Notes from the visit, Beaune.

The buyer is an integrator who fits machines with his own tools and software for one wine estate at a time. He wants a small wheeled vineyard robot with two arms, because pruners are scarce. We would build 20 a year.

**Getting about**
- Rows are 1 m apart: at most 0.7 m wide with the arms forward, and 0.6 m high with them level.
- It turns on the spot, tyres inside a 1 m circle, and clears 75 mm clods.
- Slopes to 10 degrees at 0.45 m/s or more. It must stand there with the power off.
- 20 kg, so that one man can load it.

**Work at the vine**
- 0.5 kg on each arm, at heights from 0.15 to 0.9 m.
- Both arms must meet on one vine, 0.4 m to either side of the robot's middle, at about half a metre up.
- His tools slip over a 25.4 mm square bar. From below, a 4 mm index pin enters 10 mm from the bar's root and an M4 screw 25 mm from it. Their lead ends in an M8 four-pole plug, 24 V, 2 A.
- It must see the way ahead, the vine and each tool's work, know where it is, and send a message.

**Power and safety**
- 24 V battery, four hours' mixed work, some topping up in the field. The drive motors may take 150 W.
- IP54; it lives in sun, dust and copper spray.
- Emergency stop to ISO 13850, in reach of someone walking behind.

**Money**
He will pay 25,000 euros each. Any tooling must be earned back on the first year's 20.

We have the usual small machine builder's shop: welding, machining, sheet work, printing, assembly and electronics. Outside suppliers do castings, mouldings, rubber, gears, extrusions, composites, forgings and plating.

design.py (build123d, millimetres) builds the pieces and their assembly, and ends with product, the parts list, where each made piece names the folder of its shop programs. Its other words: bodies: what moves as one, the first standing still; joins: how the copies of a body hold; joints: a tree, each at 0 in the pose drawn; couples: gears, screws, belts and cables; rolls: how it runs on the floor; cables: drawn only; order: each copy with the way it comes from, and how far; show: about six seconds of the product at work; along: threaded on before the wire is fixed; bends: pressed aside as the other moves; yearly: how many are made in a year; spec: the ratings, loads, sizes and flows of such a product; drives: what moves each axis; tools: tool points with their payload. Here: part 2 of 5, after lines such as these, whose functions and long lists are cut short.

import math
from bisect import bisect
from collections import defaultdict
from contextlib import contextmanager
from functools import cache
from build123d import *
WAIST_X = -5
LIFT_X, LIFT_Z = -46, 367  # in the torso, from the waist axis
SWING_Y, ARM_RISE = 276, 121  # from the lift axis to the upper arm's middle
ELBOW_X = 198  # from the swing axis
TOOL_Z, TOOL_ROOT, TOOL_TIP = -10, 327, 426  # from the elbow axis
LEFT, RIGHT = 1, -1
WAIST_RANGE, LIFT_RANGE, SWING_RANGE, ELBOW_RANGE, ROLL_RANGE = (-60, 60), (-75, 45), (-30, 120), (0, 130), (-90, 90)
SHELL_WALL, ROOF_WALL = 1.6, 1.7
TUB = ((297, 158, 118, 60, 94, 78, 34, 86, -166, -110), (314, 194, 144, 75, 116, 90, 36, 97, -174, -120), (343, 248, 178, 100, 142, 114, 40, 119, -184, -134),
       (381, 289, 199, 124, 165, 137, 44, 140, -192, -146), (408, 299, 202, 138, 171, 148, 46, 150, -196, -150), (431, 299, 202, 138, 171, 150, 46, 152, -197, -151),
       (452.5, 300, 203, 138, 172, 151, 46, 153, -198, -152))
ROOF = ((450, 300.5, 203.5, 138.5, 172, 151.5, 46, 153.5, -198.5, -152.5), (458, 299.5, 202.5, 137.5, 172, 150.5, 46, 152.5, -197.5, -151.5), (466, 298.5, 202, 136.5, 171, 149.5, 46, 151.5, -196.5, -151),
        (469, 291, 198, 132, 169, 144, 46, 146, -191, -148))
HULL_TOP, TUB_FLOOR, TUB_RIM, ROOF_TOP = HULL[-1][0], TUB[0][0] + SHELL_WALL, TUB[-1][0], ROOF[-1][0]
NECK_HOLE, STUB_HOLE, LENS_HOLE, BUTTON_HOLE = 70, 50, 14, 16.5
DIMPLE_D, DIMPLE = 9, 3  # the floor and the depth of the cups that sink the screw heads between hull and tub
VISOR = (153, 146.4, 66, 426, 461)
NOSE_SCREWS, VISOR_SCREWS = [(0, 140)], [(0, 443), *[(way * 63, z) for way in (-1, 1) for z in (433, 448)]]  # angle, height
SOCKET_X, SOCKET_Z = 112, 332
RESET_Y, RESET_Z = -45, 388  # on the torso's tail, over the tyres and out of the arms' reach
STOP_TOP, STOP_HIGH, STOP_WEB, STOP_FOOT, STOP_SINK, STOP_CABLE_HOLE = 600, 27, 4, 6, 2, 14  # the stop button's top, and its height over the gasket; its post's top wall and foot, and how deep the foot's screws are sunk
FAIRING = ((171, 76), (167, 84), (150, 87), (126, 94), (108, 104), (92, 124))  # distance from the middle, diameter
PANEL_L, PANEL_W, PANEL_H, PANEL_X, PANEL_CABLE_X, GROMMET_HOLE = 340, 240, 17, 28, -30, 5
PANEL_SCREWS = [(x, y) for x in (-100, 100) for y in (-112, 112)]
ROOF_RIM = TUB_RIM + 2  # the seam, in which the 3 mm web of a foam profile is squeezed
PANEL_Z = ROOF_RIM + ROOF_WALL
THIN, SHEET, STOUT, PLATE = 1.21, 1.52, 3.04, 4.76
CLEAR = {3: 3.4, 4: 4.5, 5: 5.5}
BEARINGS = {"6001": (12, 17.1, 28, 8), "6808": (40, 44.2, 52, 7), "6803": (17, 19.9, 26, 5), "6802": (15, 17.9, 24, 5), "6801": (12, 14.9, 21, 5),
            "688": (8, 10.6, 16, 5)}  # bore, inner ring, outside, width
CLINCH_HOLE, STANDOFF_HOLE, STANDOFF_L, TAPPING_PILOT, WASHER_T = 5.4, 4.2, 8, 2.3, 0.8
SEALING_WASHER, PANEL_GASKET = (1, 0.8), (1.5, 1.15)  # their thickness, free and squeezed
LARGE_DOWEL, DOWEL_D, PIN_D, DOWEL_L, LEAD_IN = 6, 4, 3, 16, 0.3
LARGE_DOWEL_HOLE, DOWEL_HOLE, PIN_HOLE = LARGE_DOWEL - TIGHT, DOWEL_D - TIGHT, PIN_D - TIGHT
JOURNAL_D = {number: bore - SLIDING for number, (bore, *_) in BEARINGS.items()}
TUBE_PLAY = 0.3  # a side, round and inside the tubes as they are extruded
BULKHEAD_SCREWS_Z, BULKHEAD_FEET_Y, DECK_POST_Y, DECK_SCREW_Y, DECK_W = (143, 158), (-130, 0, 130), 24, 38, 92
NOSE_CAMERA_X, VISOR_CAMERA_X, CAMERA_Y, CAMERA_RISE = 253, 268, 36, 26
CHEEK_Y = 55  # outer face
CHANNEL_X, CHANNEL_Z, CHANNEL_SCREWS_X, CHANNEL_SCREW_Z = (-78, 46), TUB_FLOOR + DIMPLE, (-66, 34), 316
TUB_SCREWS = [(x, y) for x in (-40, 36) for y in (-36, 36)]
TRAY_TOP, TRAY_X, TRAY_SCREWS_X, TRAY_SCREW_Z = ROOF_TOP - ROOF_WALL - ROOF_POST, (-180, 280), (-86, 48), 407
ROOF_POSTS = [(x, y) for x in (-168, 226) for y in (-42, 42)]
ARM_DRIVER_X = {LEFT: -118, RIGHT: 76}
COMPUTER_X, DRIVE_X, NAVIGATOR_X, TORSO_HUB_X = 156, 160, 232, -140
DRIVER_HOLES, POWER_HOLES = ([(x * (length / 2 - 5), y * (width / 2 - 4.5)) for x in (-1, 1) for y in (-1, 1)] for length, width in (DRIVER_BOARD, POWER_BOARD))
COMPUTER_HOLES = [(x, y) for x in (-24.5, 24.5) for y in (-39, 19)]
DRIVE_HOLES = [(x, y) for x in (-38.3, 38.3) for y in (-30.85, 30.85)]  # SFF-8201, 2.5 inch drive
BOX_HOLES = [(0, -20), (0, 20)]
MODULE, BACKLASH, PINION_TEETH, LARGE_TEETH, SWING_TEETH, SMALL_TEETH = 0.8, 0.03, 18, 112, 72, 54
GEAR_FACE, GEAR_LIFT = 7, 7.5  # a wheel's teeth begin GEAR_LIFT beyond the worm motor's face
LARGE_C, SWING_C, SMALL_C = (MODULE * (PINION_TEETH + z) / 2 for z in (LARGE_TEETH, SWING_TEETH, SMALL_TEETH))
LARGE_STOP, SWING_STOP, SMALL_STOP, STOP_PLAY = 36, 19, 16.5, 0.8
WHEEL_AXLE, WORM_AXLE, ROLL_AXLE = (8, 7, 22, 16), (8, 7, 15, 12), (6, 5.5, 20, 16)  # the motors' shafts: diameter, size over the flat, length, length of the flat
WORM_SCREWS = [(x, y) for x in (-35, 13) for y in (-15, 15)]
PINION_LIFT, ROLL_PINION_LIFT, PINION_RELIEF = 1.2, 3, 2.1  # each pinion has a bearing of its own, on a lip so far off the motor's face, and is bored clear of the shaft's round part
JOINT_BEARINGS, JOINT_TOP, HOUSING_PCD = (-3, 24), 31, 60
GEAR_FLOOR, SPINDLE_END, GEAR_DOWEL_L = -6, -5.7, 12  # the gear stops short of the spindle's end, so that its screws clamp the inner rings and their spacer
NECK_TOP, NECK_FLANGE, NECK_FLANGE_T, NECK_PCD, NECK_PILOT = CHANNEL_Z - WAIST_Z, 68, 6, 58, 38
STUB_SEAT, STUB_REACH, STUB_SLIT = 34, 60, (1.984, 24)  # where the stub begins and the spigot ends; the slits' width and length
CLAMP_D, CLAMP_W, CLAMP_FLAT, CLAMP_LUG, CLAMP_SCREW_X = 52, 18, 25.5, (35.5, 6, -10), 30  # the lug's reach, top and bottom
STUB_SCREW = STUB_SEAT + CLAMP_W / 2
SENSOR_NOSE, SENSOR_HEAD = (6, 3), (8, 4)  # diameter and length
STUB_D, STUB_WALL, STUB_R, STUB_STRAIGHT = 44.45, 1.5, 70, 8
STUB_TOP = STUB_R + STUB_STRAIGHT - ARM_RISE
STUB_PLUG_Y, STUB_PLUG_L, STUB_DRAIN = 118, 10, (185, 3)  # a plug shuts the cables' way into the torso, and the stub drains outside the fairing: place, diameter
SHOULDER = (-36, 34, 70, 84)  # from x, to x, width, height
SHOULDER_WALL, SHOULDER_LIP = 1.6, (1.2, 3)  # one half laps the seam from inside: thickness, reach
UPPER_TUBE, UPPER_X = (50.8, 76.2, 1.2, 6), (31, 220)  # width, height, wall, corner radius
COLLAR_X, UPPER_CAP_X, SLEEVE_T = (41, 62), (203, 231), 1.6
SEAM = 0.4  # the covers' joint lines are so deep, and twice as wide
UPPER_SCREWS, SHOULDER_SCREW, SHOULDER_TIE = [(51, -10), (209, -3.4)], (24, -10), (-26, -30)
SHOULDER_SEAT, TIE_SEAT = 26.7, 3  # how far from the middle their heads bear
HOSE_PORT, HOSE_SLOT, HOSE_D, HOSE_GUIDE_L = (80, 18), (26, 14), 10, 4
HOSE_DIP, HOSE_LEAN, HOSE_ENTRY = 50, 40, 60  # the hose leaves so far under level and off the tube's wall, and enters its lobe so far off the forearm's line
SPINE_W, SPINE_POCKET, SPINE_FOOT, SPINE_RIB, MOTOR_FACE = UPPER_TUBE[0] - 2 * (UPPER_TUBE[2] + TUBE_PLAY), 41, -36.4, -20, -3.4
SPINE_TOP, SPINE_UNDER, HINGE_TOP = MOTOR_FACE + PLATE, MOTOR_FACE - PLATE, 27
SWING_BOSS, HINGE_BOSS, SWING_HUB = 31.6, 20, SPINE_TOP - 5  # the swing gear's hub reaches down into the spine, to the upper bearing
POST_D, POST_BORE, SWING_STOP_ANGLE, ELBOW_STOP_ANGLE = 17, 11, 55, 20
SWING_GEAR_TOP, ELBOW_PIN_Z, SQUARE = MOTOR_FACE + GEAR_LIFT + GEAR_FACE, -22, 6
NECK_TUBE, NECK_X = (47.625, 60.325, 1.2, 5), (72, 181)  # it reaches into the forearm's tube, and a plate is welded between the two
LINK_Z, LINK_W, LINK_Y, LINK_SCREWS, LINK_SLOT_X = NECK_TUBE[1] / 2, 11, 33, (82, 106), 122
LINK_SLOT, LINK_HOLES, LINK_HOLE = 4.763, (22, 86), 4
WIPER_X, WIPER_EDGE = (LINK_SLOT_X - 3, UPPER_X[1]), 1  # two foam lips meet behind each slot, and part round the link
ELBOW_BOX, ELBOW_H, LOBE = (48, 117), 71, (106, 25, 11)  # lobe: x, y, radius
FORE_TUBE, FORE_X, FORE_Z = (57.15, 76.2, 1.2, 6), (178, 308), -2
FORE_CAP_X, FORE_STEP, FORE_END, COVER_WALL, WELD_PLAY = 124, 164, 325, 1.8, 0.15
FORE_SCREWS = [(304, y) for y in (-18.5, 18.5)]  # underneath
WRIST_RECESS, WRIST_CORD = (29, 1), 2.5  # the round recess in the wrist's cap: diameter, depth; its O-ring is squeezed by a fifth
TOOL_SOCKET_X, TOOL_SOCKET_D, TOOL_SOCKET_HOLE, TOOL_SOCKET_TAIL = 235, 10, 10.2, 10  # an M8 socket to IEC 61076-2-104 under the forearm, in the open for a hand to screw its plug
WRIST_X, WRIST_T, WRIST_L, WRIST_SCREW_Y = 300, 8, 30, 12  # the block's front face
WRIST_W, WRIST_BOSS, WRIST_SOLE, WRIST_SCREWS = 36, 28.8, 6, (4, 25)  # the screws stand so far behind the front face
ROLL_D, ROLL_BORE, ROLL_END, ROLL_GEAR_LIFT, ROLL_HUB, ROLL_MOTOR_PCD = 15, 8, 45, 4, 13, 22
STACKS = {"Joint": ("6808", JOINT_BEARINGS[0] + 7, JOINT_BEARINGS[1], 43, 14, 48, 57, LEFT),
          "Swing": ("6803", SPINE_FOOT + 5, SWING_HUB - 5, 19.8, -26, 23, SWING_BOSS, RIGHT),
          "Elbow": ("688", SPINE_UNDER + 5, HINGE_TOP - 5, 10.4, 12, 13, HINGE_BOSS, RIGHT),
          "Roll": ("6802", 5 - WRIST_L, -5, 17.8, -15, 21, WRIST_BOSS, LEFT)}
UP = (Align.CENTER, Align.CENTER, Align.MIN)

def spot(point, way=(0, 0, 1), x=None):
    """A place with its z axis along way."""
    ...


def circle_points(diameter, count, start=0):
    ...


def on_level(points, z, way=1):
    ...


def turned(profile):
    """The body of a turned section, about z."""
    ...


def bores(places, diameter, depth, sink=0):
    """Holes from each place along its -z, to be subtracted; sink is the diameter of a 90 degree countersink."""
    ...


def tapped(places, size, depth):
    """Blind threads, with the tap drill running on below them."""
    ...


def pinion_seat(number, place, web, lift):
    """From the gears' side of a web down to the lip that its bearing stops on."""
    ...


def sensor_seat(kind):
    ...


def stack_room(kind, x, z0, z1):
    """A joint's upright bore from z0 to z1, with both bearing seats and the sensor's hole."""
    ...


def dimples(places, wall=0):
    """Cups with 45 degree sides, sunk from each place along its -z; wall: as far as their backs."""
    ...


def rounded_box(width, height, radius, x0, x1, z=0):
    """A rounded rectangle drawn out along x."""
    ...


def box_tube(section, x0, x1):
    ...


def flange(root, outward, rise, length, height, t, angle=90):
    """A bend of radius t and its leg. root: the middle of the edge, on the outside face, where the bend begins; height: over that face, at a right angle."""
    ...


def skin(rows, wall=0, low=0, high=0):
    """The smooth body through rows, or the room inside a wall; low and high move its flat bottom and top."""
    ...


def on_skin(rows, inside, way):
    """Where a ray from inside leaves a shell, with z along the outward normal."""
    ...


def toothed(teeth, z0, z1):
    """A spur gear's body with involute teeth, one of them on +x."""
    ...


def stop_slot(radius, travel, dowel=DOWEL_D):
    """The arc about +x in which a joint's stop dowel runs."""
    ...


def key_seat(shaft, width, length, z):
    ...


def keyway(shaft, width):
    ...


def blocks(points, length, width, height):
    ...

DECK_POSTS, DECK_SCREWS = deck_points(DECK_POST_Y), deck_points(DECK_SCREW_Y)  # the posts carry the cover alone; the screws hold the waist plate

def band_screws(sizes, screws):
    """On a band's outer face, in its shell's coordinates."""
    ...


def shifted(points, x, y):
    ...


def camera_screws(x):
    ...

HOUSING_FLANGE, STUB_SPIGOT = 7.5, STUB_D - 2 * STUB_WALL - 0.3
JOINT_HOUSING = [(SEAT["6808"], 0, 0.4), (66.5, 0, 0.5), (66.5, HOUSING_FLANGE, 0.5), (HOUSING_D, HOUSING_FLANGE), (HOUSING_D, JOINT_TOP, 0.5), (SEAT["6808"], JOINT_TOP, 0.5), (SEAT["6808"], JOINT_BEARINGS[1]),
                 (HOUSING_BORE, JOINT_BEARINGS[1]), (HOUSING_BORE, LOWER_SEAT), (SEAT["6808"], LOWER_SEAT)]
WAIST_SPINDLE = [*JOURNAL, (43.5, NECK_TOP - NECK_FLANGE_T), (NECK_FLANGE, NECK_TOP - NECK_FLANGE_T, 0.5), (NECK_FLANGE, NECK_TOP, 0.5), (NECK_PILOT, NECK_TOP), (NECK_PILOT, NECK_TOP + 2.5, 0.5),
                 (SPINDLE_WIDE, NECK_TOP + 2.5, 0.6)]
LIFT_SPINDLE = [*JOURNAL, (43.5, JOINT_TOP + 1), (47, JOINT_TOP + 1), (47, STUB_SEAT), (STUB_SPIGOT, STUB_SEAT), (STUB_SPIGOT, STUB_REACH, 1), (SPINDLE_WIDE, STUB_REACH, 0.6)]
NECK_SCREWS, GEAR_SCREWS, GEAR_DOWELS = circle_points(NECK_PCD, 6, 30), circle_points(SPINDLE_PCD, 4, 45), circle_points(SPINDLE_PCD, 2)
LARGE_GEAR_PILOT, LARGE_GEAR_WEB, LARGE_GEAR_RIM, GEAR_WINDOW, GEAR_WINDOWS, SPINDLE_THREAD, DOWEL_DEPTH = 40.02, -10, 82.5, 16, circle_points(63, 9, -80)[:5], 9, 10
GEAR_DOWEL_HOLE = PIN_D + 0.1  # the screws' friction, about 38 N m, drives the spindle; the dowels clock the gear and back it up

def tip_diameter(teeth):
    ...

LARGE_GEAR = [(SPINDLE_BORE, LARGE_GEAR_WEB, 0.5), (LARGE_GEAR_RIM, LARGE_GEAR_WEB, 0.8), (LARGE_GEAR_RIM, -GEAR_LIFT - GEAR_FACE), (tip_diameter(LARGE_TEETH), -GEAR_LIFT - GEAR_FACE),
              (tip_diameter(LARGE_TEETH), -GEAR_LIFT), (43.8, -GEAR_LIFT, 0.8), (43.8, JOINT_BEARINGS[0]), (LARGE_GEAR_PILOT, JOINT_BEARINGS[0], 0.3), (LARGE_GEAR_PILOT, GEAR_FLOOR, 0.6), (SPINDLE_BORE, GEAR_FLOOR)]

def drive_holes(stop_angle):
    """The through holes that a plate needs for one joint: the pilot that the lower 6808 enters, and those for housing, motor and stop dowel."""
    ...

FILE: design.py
def plate_seat():
    return pinion_seat("6801", on_level([(LARGE_C, 0)], -PLATE, -1)[0], PLATE, PINION_LIFT)


def make_joint_housing():
    with BuildPart() as housing:
        add(turned(JOINT_HOUSING))
        add(bores(on_level(circle_points(HOUSING_PCD, 4, 45), 0, -1), 3, HOUSING_FLANGE) + bores([sensor_seat("Joint")], SENSOR_NOSE[0] + 0.1, 6), mode=Mode.SUBTRACT)
    return housing.part


def spindle_holes():
    """For the gear's four screws and two dowels."""
    dowel = turned([(0, 0), (PIN_HOLE, 0), (PIN_HOLE, -DOWEL_DEPTH), (0, -DOWEL_DEPTH - 0.3 * PIN_HOLE)])
    return tapped(on_level(GEAR_SCREWS, SPINDLE_END, -1), 4, SPINDLE_THREAD) + [place * dowel for place in on_level(GEAR_DOWELS, SPINDLE_END, -1)]


def make_waist_spindle():
    with BuildPart() as spindle:
        add(turned(WAIST_SPINDLE))
        add(spindle_holes() + bores(on_level(NECK_SCREWS, NECK_TOP), 4, NECK_FLANGE_T), mode=Mode.SUBTRACT)
    return spindle.part


STUB_THREAD = spot((0, STUB_D / 2, STUB_SCREW), (0, 1, 0))


def make_lift_spindle():
    with BuildPart() as spindle:
        add(turned(LIFT_SPINDLE))
        add(spindle_holes() + bores([STUB_THREAD], 5, 12), mode=Mode.SUBTRACT)
    return spindle.part


CLAMP_BORE, CLAMP_SLIT, CLAMP_SPOT = STUB_D + 0.05, 2, 9.525
CLAMP_SCREW, CLAMP_LOCK = spot((CLAMP_SCREW_X, CLAMP_LUG[1], 0), (0, 1, 0)), spot((0, CLAMP_FLAT, 0), (0, 1, 0))


def make_stub_clamp():
    """It squeezes the stub's slit end onto the spigot. A second screw through its top clocks both to the spindle."""
    reach, top, bottom = CLAMP_LUG
    with BuildPart() as clamp:
        with BuildSketch() as outline:
            Circle(CLAMP_D / 2)
            with Locations((0, bottom)):
                Rectangle(reach, top - bottom, align=Align.MIN)
            fillet(outline.vertices().filter_by(lambda v: v.Y and v.X < reach - 1), 3.5)
            with Locations((0, CLAMP_FLAT)):
                Rectangle(CLAMP_D, 1, align=UP[1:], mode=Mode.SUBTRACT)
            Circle(CLAMP_BORE / 2, mode=Mode.SUBTRACT)
            Rectangle(reach, CLAMP_SLIT, align=(Align.MIN, Align.CENTER), mode=Mode.SUBTRACT)
        extrude(amount=CLAMP_W / 2, both=True)
        add(bores([CLAMP_SCREW * Pos(0, 0, 5)], CLAMP_SPOT, 5), mode=Mode.SUBTRACT)
        add(bores([CLAMP_SCREW], 5, top - bottom) + bores([CLAMP_SCREW], CLEAR[5], top) + bores([CLAMP_LOCK], 5.2, 5), mode=Mode.SUBTRACT)
    return clamp.part


def spacer_profile(kind):
    """Its length is that between the outer rings' shoulders."""
    number, low, high, outside, *_ = STACKS[kind]
    bore = BEARINGS[number][0] + 0.03
    return [(bore, 0, 0.3), (outside, 0), (outside, high - low), (bore, high - low, 0.3)]


def make_joint_spacer():
    return turned(spacer_profile("Joint"))


def make_swing_spacer():
    return turned(spacer_profile("Swing"))


def make_elbow_spacer():
    return turned(spacer_profile("Elbow"))


def make_roll_spacer():
    return turned(spacer_profile("Roll"))


def gear_blank(profile, teeth, z0, z1):
    """A turned blank with teeth cut between z0 and z1."""
    with BuildPart() as gear:
        add(toothed(teeth, z0, z1))
        Cylinder(MODULE * (teeth / 2 - 1.6), 80)
        add(turned([(d + 1, z) if d == tip_diameter(teeth) else (d, z, *rest) for d, z, *rest in profile]), mode=Mode.INTERSECT)
    return gear.part


def make_large_gear():
    with BuildPart() as gear:
        add(gear_blank(LARGE_GEAR, LARGE_TEETH, -GEAR_LIFT - GEAR_FACE, -GEAR_LIFT))
        add(Rot(0, 0, 180) * stop_slot(LARGE_STOP, WAIST_RANGE, LARGE_DOWEL), mode=Mode.SUBTRACT)
        add(bores(on_level(GEAR_SCREWS, GEAR_FLOOR), CLEAR[4], 6) + bores(on_level(GEAR_DOWELS, GEAR_FLOOR), GEAR_DOWEL_HOLE, 6), mode=Mode.SUBTRACT)
        add(bores(on_level(GEAR_WINDOWS, -GEAR_LIFT), GEAR_WINDOW, 4), mode=Mode.SUBTRACT)
    return gear.part


PINION_TIP, PINION_CORE = tip_diameter(PINION_TEETH), MODULE * (PINION_TEETH - 2.8)
PINION = [(8.2, 0), (12.01, 0, 0.3), (12.01, 5), (PINION_TIP, 5), (PINION_TIP, 13.8), (0, 13.8), (0, PINION_RELIEF), (8.2, PINION_RELIEF)]  # 6801 seat, m5
ROLL_PINION = [(6.2, 0), (8.008, 0, 0.3), (8.008, 5), (10.4, 5), (10.4, 5.5), (PINION_TIP, 5.5), (PINION_TIP, 17), (0, 17), (0, PINION_RELIEF), (6.2, PINION_RELIEF)]  # 688 seat, m5


def pinion_teeth(profile):
    return [z for d, z, *_ in profile if d == PINION_TIP]


def pinion(profile, axle):
    """Its hub is pressed into its bearing; the motor's flatted shaft is bonded in with retaining compound, which takes up its play."""
    shaft, flat, *_ = axle
    with BuildPart() as gear:
        add([toothed(PINION_TEETH, *pinion_teeth(profile)), turned([(PINION_CORE, *rest) if d == PINION_TIP else (d, *rest) for d, *rest in profile])])
        with BuildSketch():
            Circle(shaft / 2 + 0.02)
            with Locations((flat - shaft / 2 + 0.02, 0)):
                Rectangle(shaft, shaft, align=(Align.MIN, Align.CENTER), mode=Mode.SUBTRACT)
        extrude(amount=20, mode=Mode.SUBTRACT)
    return gear.part


def make_pinion():
    return pinion(PINION, WORM_AXLE)


def make_roll_pinion():
    return pinion(ROLL_PINION, ROLL_AXLE)


def make_waist_plate():
    (rear, _), _, (front, _), _ = shifted(DECK_POSTS, -WAIST_X, 0)
    with BuildPart() as plate:
        with BuildSketch():
            with Locations(((rear + front) / 2, 0)):
                RectangleRounded(front - rear + 16, DECK_W, 8)
        extrude(amount=-PLATE)
        for points, diameter in drive_holes(180) + [(shifted(DECK_POSTS + DECK_SCREWS, -WAIST_X, 0), CLEAR[4])]:
            add(bores(on_level(points, 0), diameter, PLATE), mode=Mode.SUBTRACT)
        add(plate_seat(), mode=Mode.SUBTRACT)
    return plate.part


# ================================================================ torso; x from the waist axis, z from the ground
CHEEK_STOP = 180 - sum(LIFT_RANGE) / 2


def cheek_screws():
    """From the lift axis: forward and up."""
    return [(x - LIFT_X, z - LIFT_Z) for xs, z in ((CHANNEL_SCREWS_X, CHANNEL_SCREW_Z), (TRAY_SCREWS_X, TRAY_SCREW_Z)) for x in xs]


def make_right_cheek():
    with BuildPart() as cheek:
        with BuildSketch() as outline:
            Polygon((-30, -59), (4, -59), (33, -23), (68, -23), (71, -59), (88, -59), (96, -20), (102, 47), (85, 47), (78, 23), (33, 23), (8, 47), (-48, 47), (-48, -20), align=None)
            fillet(outline.vertices(), 6)
            with Locations((73, 0)):
                SlotOverall(26, 12, rotation=90, mode=Mode.SUBTRACT)
        extrude(amount=-PLATE)
        for points, diameter in drive_holes(CHEEK_STOP) + [(cheek_screws(), 4)]:
            add(bores(on_level(points, 0), diameter, PLATE), mode=Mode.SUBTRACT)
        add(plate_seat(), mode=Mode.SUBTRACT)
    return cheek.part


def make_left_cheek():
    with BuildPart() as cheek:
        add(mirror(make_right_cheek(), about=Plane.XY, mode=Mode.PRIVATE))
    return cheek.part


def make_neck_channel():
    t, (x0, x1) = STOUT, CHANNEL_X
    with BuildPart() as channel:
        with Locations(((x0 + x1) / 2, 0, 0)):
            Box(x1 - x0, 2 * (CHEEK_Y - t), t, align=UP)
        with Locations((-61, 0, 0)):
            Box(18, 52, t, align=UP, mode=Mode.SUBTRACT)
        for side in (LEFT, RIGHT):
            add(flange(((x0 + x1) / 2, side * (CHEEK_Y - t), 0), (0, side, 0), (0, 0, 1), x1 - x0, 25, t))
            add(bores([spot((x, side * (CHEEK_Y + t), CHANNEL_SCREW_Z - CHANNEL_Z), (0, side, 0)) for x in CHANNEL_SCREWS_X], CLEAR[4], t), mode=Mode.SUBTRACT)
        for points, diameter in (([(0, 0)], NECK_PILOT + 0.25), (NECK_SCREWS, CLEAR[4]), (TUB_SCREWS, CLINCH_HOLE)):
            add(bores(on_level(points, t), diameter, t), mode=Mode.SUBTRACT)
    return channel.part


def arm_driver_place(side):
    """Its plugs look toward the cable slot in the tray."""
    return Pos(ARM_DRIVER_X[side], 0, 0) * Rot(0, 0, -90 * side)


def tray_standoffs():
    return [(x + b, a) for x in ARM_DRIVER_X.values() for a, b in DRIVER_HOLES] + shifted(COMPUTER_HOLES, COMPUTER_X, 0)


def make_tray():
    """z = 0 is its top."""
    t, (x0, x1), flange_end = SHEET, TRAY_X, 244
    with BuildPart() as tray:
        with BuildSketch():
            with Locations(((x0 + x1) / 2, 0)):
                RectangleRounded(x1 - x0, 2 * (CHEEK_Y - t) - 3, 8)
            with Locations(((x0 + 12 + flange_end) / 2, 0)):
                Rectangle(flange_end - x0 - 12, 2 * (CHEEK_Y - t))
            with Locations((-21, 0)):
                RectangleRounded(110, 80, 12, mode=Mode.SUBTRACT)
            for x, length in ((-164, 18), (116, 18), (205, 40), (252, 18)):
                with Locations((x, 0)):
                    RectangleRounded(length, 36, 6, mode=Mode.SUBTRACT)
            for x, length in ((ARM_DRIVER_X[LEFT] + 8, 36), (ARM_DRIVER_X[RIGHT], 52), (COMPUTER_X, 34)):  # air to the boards
                with Locations((x, 0)):
                    RectangleRounded(length, 72, 8, mode=Mode.SUBTRACT)
        extrude(amount=-t)
        for side in (LEFT, RIGHT):
            add(flange(((x0 + 12 + flange_end) / 2, side * (CHEEK_Y - t), 0), (0, side, 0), (0, 0, -1), flange_end - x0 - 12, 16, t))
            add(bores([spot((x, side * (CHEEK_Y + t), TRAY_SCREW_Z - TRAY_TOP), (0, side, 0)) for x in TRAY_SCREWS_X], CLEAR[4], t), mode=Mode.SUBTRACT)
        small = camera_screws(VISOR_CAMERA_X) + shifted(DRIVE_HOLES, DRIVE_X, 0) + shifted(BOX_HOLES, NAVIGATOR_X, 0) + shifted(BOX_HOLES, TORSO_HUB_X, 0)
        for points, diameter in ((tray_standoffs(), STANDOFF_HOLE), (ROOF_POSTS, CLINCH_HOLE), (small, CLEAR[3])):
            add(bores(on_level(points, 0), diameter, t), mode=Mode.SUBTRACT)
    return tray.part


def socket_seat(side):
    return on_skin(TUB, (SOCKET_X, 0, SOCKET_Z), (0, side, 0))


def reset_seat():
    return on_skin(TUB, (0, RESET_Y, RESET_Z), (-1, 0, 0))


TUB_DIMPLES = on_level(TUB_SCREWS, TUB[0][0], -1)


def tub_holes():
    """Places, diameter and depth of what is drilled after forming."""
    lenses = [spot((TUB[-1][1] + 2, y, TRAY_TOP + CAMERA_RISE), (1, 0, 0)) for y in (-CAMERA_Y, CAMERA_Y)]
    return [(on_level([(0, 0)], TUB[0][0] - 1, -1), NECK_HOLE, 5), (on_level(TUB_SCREWS, TUB[0][0] + DIMPLE - 1, -1), CLEAR[4], 5), (lenses, LENS_HOLE, 16),
            ([spot((LIFT_X, side * 148, LIFT_Z), (0, side, 0)) for side in (LEFT, RIGHT)], STUB_HOLE, 34),
            ([seat * Pos(0, 0, 1) for seat in (socket_seat(LEFT), socket_seat(RIGHT), reset_seat())], BUTTON_HOLE, 5),
            (band_screws(VISOR, VISOR_SCREWS), CLEAR[3], 8)]


def tub_room(past=1):
    """past: how far it reaches beyond the rim."""
    return skin(TUB, SHELL_WALL, SHELL_WALL, past) - dimples(TUB_DIMPLES, SHELL_WALL)


def make_torso_tub():
    with BuildPart() as tub:
        add(skin(TUB))
        add([tub_room(), *dimples(TUB_DIMPLES)], mode=Mode.SUBTRACT)
        for places, diameter, depth in tub_holes():
            add(bores(places, diameter, depth), mode=Mode.SUBTRACT)
    return tub.part


def roof_body(wall):
    """The roof's outside, or the room inside its wall, with the well for the solar panel."""
    floor, top = PANEL_Z - wall, ROOF_TOP - wall
    with BuildPart() as roof:
        add(skin(ROOF, wall, 0, -wall))
        with BuildSketch(Plane.XY.offset(floor)):
            with Locations((PANEL_X, 0)):
                RectangleRounded(PANEL_L + 4 + 2 * wall, PANEL_W + 4 + 2 * wall, 4 + wall)
        extrude(amount=20, taper=-3, mode=Mode.SUBTRACT)
        fillet(roof.faces().filter_by(Plane.XY).filter_by_position(Axis.Z, top - 0.1, top + 0.1)[0].inner_wires()[0].edges(), 2.8 - wall)
    return roof.part


def roof_holes():
    return [(on_level(ROOF_POSTS, ROOF_TOP + 1), CLEAR[4], 5), (on_level(shifted(PANEL_SCREWS, PANEL_X, 0), PANEL_Z + 1), CLEAR[4], 5), (on_level([(PANEL_X + PANEL_CABLE_X, 0)], PANEL_Z + 1), GROMMET_HOLE, 5),
            (on_level([(STOP_X, 0)], ROOF_TOP + 1), STOP_CABLE_HOLE, 5)]

def make_roof():
    with BuildPart() as roof:
        add(roof_body(0))
        split(bisect_by=Plane.XY.offset(ROOF_RIM))
        add(roof_body(ROOF_WALL), mode=Mode.SUBTRACT)
        for places, diameter, depth in roof_holes():
            add(bores(places, diameter, depth), mode=Mode.SUBTRACT)
    return roof.part


STOP_X, STOP_RISE = ROOF_POSTS[0][0], STOP_TOP - STOP_HIGH - PANEL_GASKET[1] - ROOF_TOP


def make_stop_post():
    """It lifts the stop button to 0.6 m. Its foot spans the two rear roof posts; z = 0 is the roof's top."""
    screws, bore = [(0, y) for _, y in ROOF_POSTS[:2]], 25
    with BuildPart() as post:
        with BuildSketch():
            SlotOverall(2 * ROOF_POSTS[1][1] + 16, 36, rotation=90)
        extrude(amount=STOP_FOOT)
        add(turned([(0, 0), (35, 0), (31, 20), (31, STOP_RISE, 0.5), (0, STOP_RISE)]))
        add(turned([(0, -1), (bore, -1), (bore, STOP_RISE - STOP_WEB), (0, STOP_RISE - STOP_WEB)]), mode=Mode.SUBTRACT)
        add(bores(on_level([(0, 0)], STOP_RISE), BUTTON_HOLE, STOP_WEB + 1), mode=Mode.SUBTRACT)
        add(bores(on_level(screws, STOP_FOOT), CLEAR[4], STOP_FOOT) + bores(on_level(screws, STOP_FOOT), 9, STOP_SINK), mode=Mode.SUBTRACT)
    return post.part


STUB_RING_Y = 165


@cache
def make_left_fairing():
    """The shoulder's boss on the tub, with a groove for the O-ring. It is bonded on last, centred by the stub."""
    (face, _), (_, _), *flare = FAIRING
    with BuildPart() as fairing:
        with BuildSketch(Plane.XY.shift_origin((LIFT_X, 0, 0)).offset(LIFT_Z)):
            with BuildLine():
                outer = Spline(*[(d / 2, y) for y, d in FAIRING[1:]])
                inner = Spline((FAIRING[1][1] / 2 - 1.7, face - 9), *[(d / 2 - 2, y) for y, d in flare])
                Line(outer @ 1, inner @ 1)
                bore, groove = STUB_D / 2 + 0.5, STUB_D / 2 + 1.6
                Polyline(inner @ 0, (inner @ 0) + Vector(-1, 5.5), (bore + 4, face - 3.5), (bore + 4, face - 11), (bore, face - 11), (bore, STUB_RING_Y - 2.2), (groove, STUB_RING_Y - 1.2),
                         (groove, STUB_RING_Y + 1.4), (bore, STUB_RING_Y + 1.4), (bore, face), (FAIRING[0][1] / 2, face))
                RadiusArc((FAIRING[0][1] / 2, face), outer @ 0, 4.4)
            make_face()
        revolve(axis=Axis((LIFT_X, 0, LIFT_Z), (0, 1, 0)))
        rim = (fairing.part - skin(TUB, -0.8)).faces().filter_by(GeomType.BSPLINE)[0].outer_wire()
        add(skin(TUB, -0.1), mode=Mode.SUBTRACT)
        with BuildSketch(Plane.XZ):  # its feather edge is trimmed back to a bead's thickness
            with BuildLine():
                Spline(*[(p.X, p.Z) for p in (rim @ (k / 48) for k in range(48))], periodic=True)
            make_face()
        extrude(amount=-face, mode=Mode.INTERSECT)
    return fairing.part


def make_right_fairing():
    with BuildPart() as fairing:
        add(mirror(make_left_fairing(), about=Plane.XZ, mode=Mode.PRIVATE))
    return fairing.part


# ================================================================ upper arm; x from the swing axis, z from the arm's middle
STUB_ROOT, POST_TOP = CHEEK_Y + STUB_SEAT, SWING_GEAR_TOP + 6
ROLL_GROOVE, CLIP_W = 14.3, 1.1  # for a DIN 471 circlip
POST_JOURNAL, POST_RECESS, POST_FOOT, POST_BUSH = JOURNAL_D["6803"], STUB_TOP + 0.5, STUB_TOP - STUB_STRAIGHT, (12, 5)
POST_RELIEF = (15.6, SWING_GEAR_TOP - 0.7, SWING_GEAR_TOP + 1.15)  # behind the M17 x 1 for a KM3 nut: diameter, from, to
SWING_POST = [(POST_BORE, POST_RECESS, 0.8), (37.5, POST_RECESS), (37.5, POST_FOOT), (39.5, POST_FOOT), (STUB_SPIGOT, POST_FOOT + 3), (STUB_SPIGOT, STUB_TOP), (STUB_D, STUB_TOP), (STUB_D, SPINE_FOOT - 2, 0.6),
              (19.6, SPINE_FOOT - 2), (19.6, SPINE_FOOT), (POST_JOURNAL, SPINE_FOOT), (POST_JOURNAL, POST_RELIEF[1]), POST_RELIEF[:2], POST_RELIEF[::2], (POST_JOURNAL, POST_RELIEF[2]),
              (POST_JOURNAL, POST_TOP, 0.6), (POST_BUSH[0], POST_TOP, 0.3), (POST_BUSH[0], POST_TOP - POST_BUSH[1]), (POST_BORE, POST_TOP - POST_BUSH[1])]  # its tapered spigot rounds the tube out; 6803 seats
KEY_W, KEY_L, SWING_KEY = 5, 12, SWING_HUB + 7
SWING_GEAR = [(POST_D + 0.01, SWING_HUB, 0.3), (19.6, SWING_HUB), (19.6, SWING_HUB + 1), (24, SWING_HUB + 1), (24, SWING_GEAR_TOP - GEAR_FACE, 0.6), (tip_diameter(SWING_TEETH), SWING_GEAR_TOP - GEAR_FACE),
              (tip_diameter(SWING_TEETH), SWING_GEAR_TOP), (POST_D + 0.01, SWING_GEAR_TOP, 0.3)]
ELBOW_TEETH_Z, ELBOW_HUB_TOP = MOTOR_FACE - GEAR_LIFT, SPINE_UNDER - 0.3  # the hub stands clear of the bearing, so that its pin can't wedge this
ELBOW_WINDOW, ELBOW_WINDOWS = 9, circle_points(26.5, 7, 180 - 360 / 7)[:3]
SWING_RECESS, ELBOW_RECESS, RECESS_CUTTER = (SWING_STOP, SWING_GEAR_TOP, 4), (13.5, ELBOW_TEETH_Z - GEAR_FACE, 3), (9.525, 0.762)  # radius, face, depth; width, corner radius
ELBOW_GEAR = [(8.01, ELBOW_PIN_Z - 4.5, 0.3), (16, ELBOW_PIN_Z - 4.5, 0.5), (16, ELBOW_TEETH_Z - GEAR_FACE, 0.6), (tip_diameter(SMALL_TEETH), ELBOW_TEETH_Z - GEAR_FACE), (tip_diameter(SMALL_TEETH), ELBOW_TEETH_Z),
              (10.4, ELBOW_TEETH_Z, 0.6), (10.4, ELBOW_HUB_TOP), (8.01, ELBOW_HUB_TOP, 0.2)]
SQUARE_L, SQUARE_TIGHT, ELBOW_THREAD = 2.9, 0.03, 6  # the squares are pressed into the links, and shorter than these are thick, so that the end screws clamp them
ELBOW_END = LINK_Z + SQUARE_L
ELBOW_JOURNAL = JOURNAL_D["688"]
ELBOW_SHAFT = [(0, -ELBOW_END), (ELBOW_JOURNAL, -ELBOW_END, 0.4), (ELBOW_JOURNAL, HINGE_TOP), (10.4, HINGE_TOP), (10.4, LINK_Z), (ELBOW_JOURNAL, LINK_Z), (ELBOW_JOURNAL, ELBOW_END, 0.4),
               (0, ELBOW_END)]  # 688 seats


def make_stub():
    """Along +y from the torso's middle, then up."""
    with BuildPart() as stub:
        with BuildLine(Plane.YZ):
            Line((STUB_ROOT, 0), (SWING_Y - STUB_R, 0))
            CenterArc((SWING_Y - STUB_R, STUB_R), STUB_R, -90, 90)
            Line((SWING_Y, STUB_R), (SWING_Y, STUB_R + STUB_STRAIGHT))
        with BuildSketch(Plane.XZ.offset(-STUB_ROOT)):
            Circle(STUB_D / 2)
            Circle(STUB_D / 2 - STUB_WALL, mode=Mode.SUBTRACT)
        sweep()
        add(bores(on_level([(0, CHEEK_Y + STUB_SCREW)], STUB_D / 2), 5.2, 5) + bores(on_level([(0, STUB_DRAIN[0])], -STUB_D / 2, -1), STUB_DRAIN[1], 5), mode=Mode.SUBTRACT)
        with BuildSketch(Plane.YZ):
            with Locations((STUB_ROOT, 0)):
                SlotOverall(2 * STUB_SLIT[1], STUB_SLIT[0])
        extrude(amount=STUB_D, both=True, mode=Mode.SUBTRACT)
    return stub.part


def make_swing_post():
    with BuildPart() as post:
        add(turned(SWING_POST))
        add([Rot(0, 0, turn) * key_seat(POST_D, KEY_W, KEY_L, SWING_KEY) for turn in (0, 180)], mode=Mode.SUBTRACT)
    return post.part


def recess(radius, z, depth):
    """The ring that a bull-nosed cutter leaves in a gear's face at z."""
    width, corner = RECESS_CUTTER
    with BuildPart() as ring:
        with BuildSketch(Plane.XZ):
            with Locations((radius, z)):
                RectangleRounded(width, 2 * depth, corner)
        revolve(axis=Axis.Z)
    return ring.part


def make_swing_gear():
    with BuildPart() as gear:
        add(gear_blank(SWING_GEAR, SWING_TEETH, SWING_GEAR_TOP - GEAR_FACE, SWING_GEAR_TOP))
        add(recess(*SWING_RECESS), mode=Mode.SUBTRACT)
        add([Rot(0, 0, 180) * stop_slot(SWING_STOP, SWING_RANGE), keyway(POST_D, KEY_W), Rot(0, 0, 180) * keyway(POST_D, KEY_W)], mode=Mode.SUBTRACT)
    return gear.part


def make_elbow_gear():
    with BuildPart() as gear:
        add(gear_blank(ELBOW_GEAR, SMALL_TEETH, ELBOW_TEETH_Z - GEAR_FACE, ELBOW_TEETH_Z))
        add(recess(*ELBOW_RECESS), mode=Mode.SUBTRACT)
        add([stop_slot(SMALL_STOP, ELBOW_RANGE), *bores(on_level(ELBOW_WINDOWS, ELBOW_TEETH_Z), ELBOW_WINDOW, GEAR_FACE)], mode=Mode.SUBTRACT)
        add(bores([Rot(0, 0, 45) * spot((8, 0, ELBOW_PIN_Z), (1, 0, 0))], PIN_D, 16), mode=Mode.SUBTRACT)
    return gear.part


def make_elbow_shaft():
    with BuildPart() as shaft:
        add(turned(ELBOW_SHAFT))
        with BuildSketch(Plane.XY.offset(LINK_Z), Plane.XY.offset(-ELBOW_END)):
            Circle(6)
            Rectangle(SQUARE + SQUARE_TIGHT, SQUARE + SQUARE_TIGHT, mode=Mode.SUBTRACT)
        extrude(amount=SQUARE_L, mode=Mode.SUBTRACT)
        add(tapped(on_level([(0, 0)], ELBOW_END) + on_level([(0, 0)], -ELBOW_END, -1), 3, ELBOW_THREAD), mode=Mode.SUBTRACT)
        add(bores([spot((4, 0, ELBOW_PIN_Z), (1, 0, 0))], PIN_D, 8), mode=Mode.SUBTRACT)
    return shaft.part


def elbow_stop(side):
    return shifted(circle_points(2 * SMALL_STOP, 1, -side * ELBOW_STOP_ANGLE), ELBOW_X, 0)[0]


SPINE_X, SPINE_STEP, POCKET_R, ELBOW_PINION_X = (-17, ELBOW_X + SPINE_W / 2), 172, 5, ELBOW_X - SMALL_C
SPINE_POCKETS = [(16, 128.5, MOTOR_FACE, -1), (16, 200, SPINE_UNDER, -1), (77, ELBOW_X - 10.2, MOTOR_FACE, 1)]  # from x, to x, floor, the way that it opens
SPINE_BORES = [("Swing", 0, SPINE_FOOT, SPINE_TOP), ("Elbow", ELBOW_X, SPINE_UNDER, HINGE_TOP)]  # joint, x, from z, to z
SPINE_HOLES = [([(SWING_C - x, y) for x, y in WORM_SCREWS] + shifted(WORM_SCREWS, ELBOW_PINION_X, 0), CLEAR[4]), ([elbow_stop(LEFT), elbow_stop(RIGHT)], DOWEL_HOLE)]
SPINE_WINDOW, SPINE_WINDOWS = 18, [(59, 0), (146, 0)]  # in the webs, over the swing motor and under the elbow motor
SWING_DOWEL = circle_points(2 * SWING_STOP, 1, SWING_STOP_ANGLE)  # beside the motor's pocket, where the spine is solid


def make_arm_spine():
    """The swing motor hangs under its rear web, and the elbow motor stands on its front web; their cans pass each other at the window."""
    half, (rear, front), waist = SPINE_W / 2, SPINE_X, SPINE_POCKETS[0][0]
    with BuildPart() as spine:
        with BuildSketch(Plane.XY.offset(SPINE_TOP)) as outline:
            Polygon((rear, rear), (2, rear), (waist, -half), (front, -half), (front, half), (waist, half), (2, -rear), (rear, -rear), align=None)
            fillet(outline.vertices().group_by(Axis.X)[1], 10)
            fillet(outline.vertices().group_by(Axis.X)[0], 16)
            fillet(outline.vertices().group_by(Axis.X)[-1], 8)
        extrude(amount=SPINE_RIB - SPINE_TOP)
        with Locations((SPINE_STEP, 0, SPINE_UNDER)):
            Box(60, 60, 20, align=(Align.MIN, Align.CENTER, Align.MAX), mode=Mode.SUBTRACT)
        for x0, x1, z, way in SPINE_POCKETS:
            with BuildSketch(Plane.XY.offset(z)):
                with Locations(((x0 + x1) / 2, 0)):
                    RectangleRounded(x1 - x0, SPINE_POCKET, POCKET_R)
            extrude(amount=30 * way, mode=Mode.SUBTRACT)
        with Locations((0, 0, SPINE_FOOT)):
            Cylinder(SWING_BOSS / 2, SPINE_RIB - SPINE_FOOT, align=UP)
        with Locations((ELBOW_X, 0, SPINE_TOP)):
            Cylinder(HINGE_BOSS / 2, HINGE_TOP - SPINE_TOP, align=UP)
        for joint in SPINE_BORES:
            add(stack_room(*joint), mode=Mode.SUBTRACT)
        for place in on_level([(SWING_C, 0)], SPINE_TOP) + on_level([(ELBOW_PINION_X, 0)], SPINE_UNDER, -1):
            add(pinion_seat("6801", place, PLATE, PINION_LIFT), mode=Mode.SUBTRACT)
        for points, diameter in SPINE_HOLES + [(SPINE_WINDOWS, SPINE_WINDOW)]:
            add(bores(on_level(points, SPINE_TOP), diameter, SPINE_TOP - SPINE_UNDER), mode=Mode.SUBTRACT)
        add(bores(on_level(SWING_DOWEL, SPINE_TOP), DOWEL_HOLE, SPINE_TOP - SPINE_RIB), mode=Mode.SUBTRACT)
        add(bores(side_places([SHOULDER_SCREW, UPPER_SCREWS[0]], half), 3, 4) + tapped(side_places(UPPER_SCREWS[1:], half), 3, 6), mode=Mode.SUBTRACT)
    return spine.part


CASE_WALL, CASE_DEPTH, CASE_BAY = 1.1, 14.6, 10.5


def make_gear_case():
    """It keeps the elbow's grease in, and what passes the wipers out. z = 0 is the spine's underside."""
    with BuildPart() as case:
        with BuildSketch() as outline:
            with Locations((SPINE_STEP + 0.3, 0)):
                Rectangle(SPINE_X[1] - SPINE_STEP - 0.3, SPINE_W, align=(Align.MIN, Align.CENTER))
            fillet(outline.vertices().group_by(Axis.X)[-1], 8)
            with Locations((ELBOW_PINION_X + CASE_BAY, 0)):
                SlotCenterToCenter(2 * CASE_BAY, 2 * CASE_BAY)
        extrude(amount=-CASE_DEPTH)
        with BuildSketch():
            add(outline.sketch)
            offset(amount=-CASE_WALL)
        extrude(amount=CASE_WALL - CASE_DEPTH, mode=Mode.SUBTRACT)
        _, _, outside, width = BEARINGS["6801"]  # the rim steps over the pinion's bearing, and keeps it in
        add(bores(on_level([(ELBOW_X, 0)], 0), 16.6, CASE_DEPTH) + bores(on_level([(ELBOW_PINION_X, 0)], 0), outside + 0.6, PINION_LIFT + width - PLATE + 0.2), mode=Mode.SUBTRACT)
    return case.part


def side_places(points, y, sides=(LEFT, RIGHT)):
    """Places at (x, z) on both side faces, looking outward."""
    return [spot((x, side * y, z), (0, side, 0), (1, 0, 0)) for side in sides for x, z in points]


def link_slots(x0, x1, side, floor=10):
    """The room that the two elbow links sweep, on one side."""
    return blocks([((x0 + x1) / 2, side * (floor + 20), way * (LINK_Z + STOUT / 2)) for way in (-1, 1)], x1 - x0, 40, LINK_SLOT)


def hose_port(side):
    """On the wall that faces the torso, with x along the slot."""
    (x, z), (along, down) = HOSE_PORT, circle_points(2, 1, HOSE_DIP)[0]
    return spot((x, -side * UPPER_TUBE[0] / 2, z), (0, -side, 0), (along, 0, -down))


HOSE_EXIT = Pos(0, 0, (1 - HOSE_GUIDE_L) / 2) * Rot(0, 90 - HOSE_LEAN, 0)  # in the port, along the hose


def make_hose_guide():
    """It aims the hose down and away from the arm, so that this folds into a loop under the elbow."""
    length, width = HOSE_SLOT
    with BuildPart() as guide:
        for grow, height in ((2, 1), (-0.3, -HOSE_GUIDE_L)):
            with BuildSketch():
                SlotOverall(length + grow, width + grow)
            extrude(amount=height)
        with Locations(HOSE_EXIT):
            Cylinder(HOSE_D / 2 + 0.1, 2 * length, mode=Mode.SUBTRACT)
    return guide.part


def upper_tube(side):
    """The slots and the hose's port are on the side that faces the torso."""
    with BuildPart() as tube:
        add(box_tube(UPPER_TUBE, *UPPER_X))
        with BuildSketch(Plane.XZ):
            with Locations(*[(LINK_SLOT_X + 60, way * (LINK_Z + STOUT / 2)) for way in (-1, 1)]):
                SlotOverall(120, LINK_SLOT)
            with Locations(HOSE_PORT):
                SlotOverall(*HOSE_SLOT, rotation=-HOSE_DIP)
        extrude(amount=side * 30, mode=Mode.SUBTRACT)
        add(bores(side_places(UPPER_SCREWS, UPPER_TUBE[0] / 2), CLEAR[3], 2), mode=Mode.SUBTRACT)
    return tube.part


def make_left_upper_tube():
    return upper_tube(LEFT)


def make_right_upper_tube():
    return upper_tube(RIGHT)


def seam(height, radius, x0, x1, z=0):
    """The joint line down the middle of a cap that is closed at x1."""
    with BuildPart() as line:
        with BuildSketch(Plane.XZ):
            with Locations(((x0 + x1) / 2, z)):
                Rectangle(x1 - x0 + 2, height + 2)
            with Locations((x0 - SEAM, z)):
                RectangleRounded(2 * (x1 - x0), height - 2 * SEAM, radius - SEAM, mode=Mode.SUBTRACT)
        extrude(amount=SEAM, both=True)
    return line.part


def sleeve(x0, x1, grow):
    width, height, _, radius = UPPER_TUBE
    return rounded_box(width + 2 * grow, height + 2 * grow, radius + grow, x0, x1)


SLEEVE_Y = UPPER_TUBE[0] / 2 + TUBE_PLAY + SLEEVE_T


def screw_pads(points):
    """They fill a sleeve's play on the tube under each screw."""
    return bores(side_places(points, SLEEVE_Y - SLEEVE_T), 10, TUBE_PLAY - 0.03)


def make_upper_collar():
    with BuildPart() as collar:
        add(sleeve(*COLLAR_X, TUBE_PLAY + SLEEVE_T))
        add(sleeve(*COLLAR_X, TUBE_PLAY), mode=Mode.SUBTRACT)
        add(screw_pads(UPPER_SCREWS[:1]))
        add(bores(side_places(UPPER_SCREWS[:1], SLEEVE_Y), CLEAR[3], 3), mode=Mode.SUBTRACT)
    return collar.part


def upper_cap(side):
    x0, x1 = UPPER_CAP_X
    with BuildPart() as cap:
        add(sleeve(x0, x1, TUBE_PLAY + SLEEVE_T))
        fillet(cap.faces().sort_by(Axis.X)[-1].edges(), 6)
        add(seam(UPPER_TUBE[1] + 2 * (TUBE_PLAY + SLEEVE_T), 6, x0, x1), mode=Mode.SUBTRACT)
        with BuildPart(mode=Mode.SUBTRACT) as room:
            add(sleeve(x0, x1 - 2, TUBE_PLAY))
            chamfer(room.faces().sort_by(Axis.X)[-1].edges(), 5)
        add(screw_pads(UPPER_SCREWS[1:]))
        add([link_slots(x0, WIPER_X[1] - 1, -side), *bores(side_places(UPPER_SCREWS[1:], SLEEVE_Y), CLEAR[3], 3)], mode=Mode.SUBTRACT)
        add(link_slots(x0, x1 - 4, -side, SLEEVE_Y - 0.6), mode=Mode.SUBTRACT)  # past the wipers' end, the slots run on as grooves
    return cap.part


def make_left_upper_cap():
    return upper_cap(LEFT)


def make_right_upper_cap():
    return upper_cap(RIGHT)


def shoulder_half(side):
    (x0, x1, width, height), (lip, reach) = SHOULDER, SHOULDER_LIP
    with BuildPart() as half:
        with Locations(((x0 + x1) / 2, 0, 0)):
            Box(x1 - x0, width, height)
        fillet(half.edges(), 7)
        offset(amount=-SHOULDER_WALL, mode=Mode.SUBTRACT)
        with BuildSketch(Plane.XZ):
            with Locations(SHOULDER_TIE):
                Circle(5)
        extrude(amount=width / 2 - 1, both=True)
        with BuildSketch(Plane.XZ.offset(-side * SPINE_W / 2)):
            with Locations(SHOULDER_SCREW):
                Circle(5.2)
        extrude(amount=-side * (width - SPINE_W - 2) / 2)
        add(bores(side_places([SHOULDER_SCREW], width / 2, [side]), CLEAR[3], 12) + bores(side_places([SHOULDER_SCREW], width / 2, [side]), 6.6, width / 2 - SHOULDER_SEAT), mode=Mode.SUBTRACT)
        if side == LEFT:
            add(bores(side_places([SHOULDER_TIE], width / 2, [side]), CLEAR[3], width / 2) + bores(side_places([SHOULDER_TIE], width / 2, [side]), 6.6, width / 2 - TIE_SEAT), mode=Mode.SUBTRACT)
        else:
            add(bores(side_places([SHOULDER_TIE], 0, [LEFT]), TAPPING_PILOT, 10), mode=Mode.SUBTRACT)
        split(bisect_by=Plane.XZ, keep=Keep.BOTTOM if side == LEFT else Keep.TOP)
        for outer, way in ((SHOULDER_WALL, -1), (SHOULDER_WALL + 0.2, 1)) if side == LEFT else ():
            with BuildSketch(Plane.XZ):
                with Locations(((x0 + x1) / 2, 0)):
                    for inset, mode in ((outer, Mode.ADD), (SHOULDER_WALL + 0.2 + lip, Mode.SUBTRACT)):
                        RectangleRounded(x1 - x0 - 2 * inset, height - 2 * inset, 7 - inset, mode=mode)
            extrude(amount=way * reach)
        add([sleeve(x1 - 6, x1 + 1, TUBE_PLAY), *bores(on_level([(0, 0)], -height / 2, -1), STUB_D + 2, 4)], mode=Mode.SUBTRACT)
    return half.part


def make_shoulder_half():
    return shoulder_half(LEFT)


def make_shoulder_back_half():
    return shoulder_half(RIGHT)


# ================================================================ forearm; x from the elbow axis, +y toward the torso
def make_elbow_link():
    (rear, front), w = LINK_SCREWS, LINK_W / 2
    with BuildPart() as link:
        with BuildSketch() as outline:
            Polygon((-9, -7), (6, -7), (18, LINK_Y - w), (92, LINK_Y - w), (92, 14), (rear - 6, 6), (rear - 6, -6), (front + 6, -6), (front + 6, 6), (104, LINK_Y + w), (10, LINK_Y + w), (-9, 4), align=None)
            fillet(outline.vertices(), 4)
            Rectangle(SQUARE, SQUARE, mode=Mode.SUBTRACT)
        extrude(amount=STOUT)
        add(bores(on_level([(x, 0) for x in LINK_SCREWS], STOUT), CLEAR[4], STOUT) + bores(on_level([(x, LINK_Y) for x in LINK_HOLES], STOUT), LINK_HOLE, STOUT), mode=Mode.SUBTRACT)
    return link.part


NECK_PORT_X, NECK_PORT = 107, 14


def make_neck_tube():
    width, height, wall, _ = NECK_TUBE
    with BuildPart() as tube:
        add(box_tube(NECK_TUBE, *NECK_X))
        for way in (-1, 1):
            add(bores(on_level([(x, 0) for x in LINK_SCREWS], way * height / 2, way), CLINCH_HOLE, wall), mode=Mode.SUBTRACT)
        add(bores(side_places([(NECK_PORT_X, 0)], width / 2, [LEFT]), NECK_PORT, wall), mode=Mode.SUBTRACT)
    return tube.part


HOSE_SLEEVE = (13, 7)  # its diameter and length
HOSE_MOUTH = Pos(*LOBE[:2], 0) * Rot(0, 0, 180 - HOSE_ENTRY) * spot((LOBE[2], 0, 0), (1, 0, 0), (0, 1, 0))


def make_elbow_housing():
    (x0, x1), (lobe_x, lobe_y, lobe_r), (width, height, *_) = ELBOW_BOX, LOBE, NECK_TUBE
    half = width / 2 + 2.2
    with BuildPart() as housing:
        with BuildSketch() as outline:
            Polygon((x0, -18), (NECK_X[0], -half), (lobe_x, -half), (x1, -lobe_y), (x1, lobe_y), (lobe_x, half), (NECK_X[0], half), (x0, 18), align=None)
            with Locations((lobe_x, -lobe_y), (lobe_x, lobe_y)):
                Circle(lobe_r)
            fillet(outline.vertices().filter_by_position(Axis.X, NECK_X[0] + 1, lobe_x - 1), 4)
            fillet(outline.vertices().filter_by_position(Axis.X, x0 - 1, NECK_X[0] + 1), 8)
        extrude(amount=ELBOW_H / 2, both=True)
        fillet(housing.edges().filter_by(Plane.XY), 2.5)
        add(Rot(0, 0, 180) * seam(ELBOW_H, 2.5, -x1, -x0), mode=Mode.SUBTRACT)
        with BuildSketch():  # the joint line round each lobe
            with Locations((lobe_x, -lobe_y), (lobe_x, lobe_y)):
                Circle(lobe_r + 1)
                Circle(lobe_r - SEAM, mode=Mode.SUBTRACT)
            Rectangle(2 * (x1 + 2), 2 * half + 6, mode=Mode.SUBTRACT)
        extrude(amount=SEAM, both=True, mode=Mode.SUBTRACT)
        add(rounded_box(width + 2 * TUBE_PLAY, height + 2 * TUBE_PLAY, 0.5, NECK_X[0], x1 + 1), mode=Mode.SUBTRACT)
        with BuildPart(mode=Mode.SUBTRACT):  # it is hollow but for the hose's boss and two ribs, which sit on the neck
            with BuildSketch():
                add(outline.sketch)
                offset(amount=-COVER_WALL - 0.1)
            extrude(amount=ELBOW_H / 2 - 2, both=True)
            add([blocks([(NECK_X[0] + 0.5, 0, 0), (x1, 0, 0)], 5, 80, 80), blocks([(lobe_x, lobe_y + lobe_r / 2, 0)], 30, lobe_r * 2, HOSE_SLEEVE[0] + 4)], mode=Mode.SUBTRACT)
        add(rounded_box(width - 4, height - 4, 3, NECK_X[0] - 3, NECK_X[0]), mode=Mode.SUBTRACT)
        with Locations(*[((LINK_SCREWS[0] + LINK_SCREWS[1]) / 2, 16.5, way * (LINK_Z + STOUT / 2)) for way in (-1, 1)]):
            Box(LINK_SCREWS[1] - LINK_SCREWS[0] + 13, 47, STOUT + 0.6, mode=Mode.SUBTRACT)
        for way in (-1, 1):
            add(bores(on_level([(x, 0) for x in LINK_SCREWS], way * ELBOW_H / 2, way), 8.2, 3), mode=Mode.SUBTRACT)
        add(bores([HOSE_MOUTH * Pos(0, 0, 3)], HOSE_D + 1, 24) + bores([HOSE_MOUTH * Pos(0, 0, 3)], HOSE_SLEEVE[0], HOSE_SLEEVE[1] + 3), mode=Mode.SUBTRACT)
    return housing.part


def fore_body(grow, x0, x1):
    width, height, _, radius = FORE_TUBE
    return rounded_box(width + 2 * grow, height + 2 * grow, max(radius + grow, 1), x0, x1, FORE_Z)


SPIGOT = -FORE_TUBE[2] - TUBE_PLAY
FORE_BOTTOM = FORE_Z - FORE_TUBE[1] / 2
NECK_CAP_Y, NECK_CAP_H = NECK_TUBE[0] / 2 + 2.2, 69


def make_forearm_plate():
    """It lies in the mouth of the forearm's tube, round the neck's end, and is TIG welded to both. Its +y points up."""
    (width, height, wall, radius), (neck_w, neck_h, _, neck_r) = FORE_TUBE, NECK_TUBE
    with BuildPart() as plate:
        with BuildSketch():
            with Locations((0, FORE_Z)):
                RectangleRounded(width - 2 * (wall + WELD_PLAY), height - 2 * (wall + WELD_PLAY), radius - wall - WELD_PLAY)
            RectangleRounded(neck_w + 2 * WELD_PLAY, neck_h + 2 * WELD_PLAY, neck_r + WELD_PLAY, mode=Mode.SUBTRACT)
        extrude(amount=STOUT)
    return plate.part


def fore_cap_body(inset, x0):
    """The cap's outside, or the room inside its wall."""
    with BuildPart() as body:
        add([rounded_box(2 * (NECK_CAP_Y - inset), NECK_CAP_H - 2 * inset, 7 - inset, x0, FORE_STEP + 3), fore_body(-inset, FORE_STEP + 3 + inset, FORE_X[0])])
        with BuildSketch(Plane.YZ.offset(FORE_STEP - 4 + inset)):
            RectangleRounded(2 * (NECK_CAP_Y - inset) - 1, NECK_CAP_H - 2 * inset - 1, 6.5 - inset)
        with BuildSketch(Plane.YZ.offset(FORE_STEP + 3 + inset)):
            with Locations((0, FORE_Z)):
                RectangleRounded(FORE_TUBE[0] - 2 * inset, FORE_TUBE[1] - 2 * inset, FORE_TUBE[3] - inset)
        loft()
    return body.part


def make_forearm_cap():
    """It covers the welds and carries no load."""
    width, height, _, radius = NECK_TUBE
    with BuildPart() as cap:
        add(fore_cap_body(0, FORE_CAP_X))
        fillet(cap.faces().sort_by(Axis.X)[0].edges(), 1)
        for way in (-1, 1):  # the joint line
            neck, fore, outside = way * (NECK_CAP_H / 2 - SEAM), FORE_Z + way * (FORE_TUBE[1] / 2 - SEAM), way * FORE_TUBE[1]
            with BuildSketch(Plane.XZ):
                Polygon((FORE_CAP_X, outside), (FORE_CAP_X, neck), (FORE_STEP - 3, neck), (FORE_STEP + 3, fore), (FORE_X[0], fore), (FORE_X[0], outside), align=None)
            extrude(amount=SEAM, both=True, mode=Mode.SUBTRACT)
        add(fore_cap_body(COVER_WALL, FORE_CAP_X + 2), mode=Mode.SUBTRACT)
        add(blocks([((FORE_CAP_X + FORE_STEP) / 2, y, 0) for y in (-12, 12)], FORE_STEP - FORE_CAP_X - 2, 1.6, NECK_CAP_H - 2))  # ribs that sit on the neck
        add(rounded_box(width + 2 * TUBE_PLAY, height + 2 * TUBE_PLAY, radius, FORE_CAP_X, FORE_X[0]), mode=Mode.SUBTRACT)
    return cap.part


def wrist_screws():
    return [(WRIST_X - behind, y) for behind in WRIST_SCREWS for y in (-WRIST_SCREW_Y, WRIST_SCREW_Y)]


def make_forearm_tube():
    """z = 0 is its own middle."""
    with BuildPart() as tube:
        add(box_tube(FORE_TUBE, *FORE_X))
        add(bores(on_level(FORE_SCREWS + wrist_screws(), -FORE_TUBE[1] / 2, -1), CLEAR[3], 2), mode=Mode.SUBTRACT)
        add(bores(on_level([(TOOL_SOCKET_X, 0)], -FORE_TUBE[1] / 2, -1), TOOL_SOCKET_HOLE, 2), mode=Mode.SUBTRACT)
    return tube.part


WRIST_RING_X, WRIST_GLAND = FORE_END - 4.5, ROLL_D + 2 * 0.8 * WRIST_CORD


def make_wrist_cap():
    """Its lugs stand on the tube's floor, as the wrist block does, so that their screws leave the seal centred on the shaft."""
    x0, bore, floor = WRIST_X + 0.3, ROLL_D + 0.8, FORE_BOTTOM + FORE_TUBE[2]
    with BuildPart() as cap:
        add(fore_body(0, FORE_X[1], FORE_END))
        fillet(cap.faces().sort_by(Axis.X)[-1].edges(), 5)
        add(seam(FORE_TUBE[1], 5, FORE_X[1], FORE_END, FORE_Z), mode=Mode.SUBTRACT)
        add(fore_body(SPIGOT, x0, FORE_X[1]))
        with BuildPart(mode=Mode.SUBTRACT) as room:
            add(fore_body(-COVER_WALL, FORE_X[1] + 2, FORE_END - COVER_WALL))
            fillet(room.faces().sort_by(Axis.X)[-1].edges(), 5 - COVER_WALL)
            chamfer(room.faces().sort_by(Axis.X)[0].edges(), 1.2)
            add(fore_body(SPIGOT - 1.6, x0, FORE_X[1] + 2))
        with Locations(*[(x0, y, floor) for _, y in FORE_SCREWS]):
            Box(FORE_X[1] - x0 + 2, 7.5, 10.5, align=(Align.MIN, Align.CENTER, Align.MIN))
        add(blocks([(WRIST_RING_X - 0.5, 0, TOOL_Z)], 7, FORE_TUBE[0] - 3, 2.4))  # a rib steadies the seal's boss
        with Locations(spot((WRIST_RING_X, 0, TOOL_Z), (1, 0, 0))):
            add(turned([(0, -4), (WRIST_GLAND + 4, -4), (WRIST_GLAND + 4, 1.5), (WRIST_RECESS[0] + 4, 1.5), (WRIST_RECESS[0] + 4, 3), (0, 3)]))
            add(turned([(0, -5), (bore, -5), (bore, -2.6), (WRIST_GLAND, -1.5), (WRIST_GLAND, 1.6), (bore, 1.6), (bore, 5), (0, 5)]), mode=Mode.SUBTRACT)  # O-ring groove
        add(bores([spot((FORE_END, 0, TOOL_Z), (1, 0, 0))], *WRIST_RECESS) + bores(on_level(FORE_SCREWS, FORE_BOTTOM, -1), TAPPING_PILOT, 10.5), mode=Mode.SUBTRACT)
    return cap.part


ROLL_GEAR_TOP, ROLL_KEY, ROLL_FLAT, ROLL_JOURNAL = ROLL_GEAR_LIFT + GEAR_FACE, ROLL_HUB / 2, ROLL_D / 2 - 0.8, JOURNAL_D["6802"]
ROLL_GEAR = [(ROLL_D + 0.01, 0, 0.3), (17.7, 0), (17.7, 1), (22, 1), (22, ROLL_GEAR_LIFT), (tip_diameter(SMALL_TEETH), ROLL_GEAR_LIFT), (tip_diameter(SMALL_TEETH), ROLL_GEAR_TOP), (22, ROLL_GEAR_TOP),
             (22, ROLL_HUB), (ROLL_D + 0.01, ROLL_HUB, 0.3)]
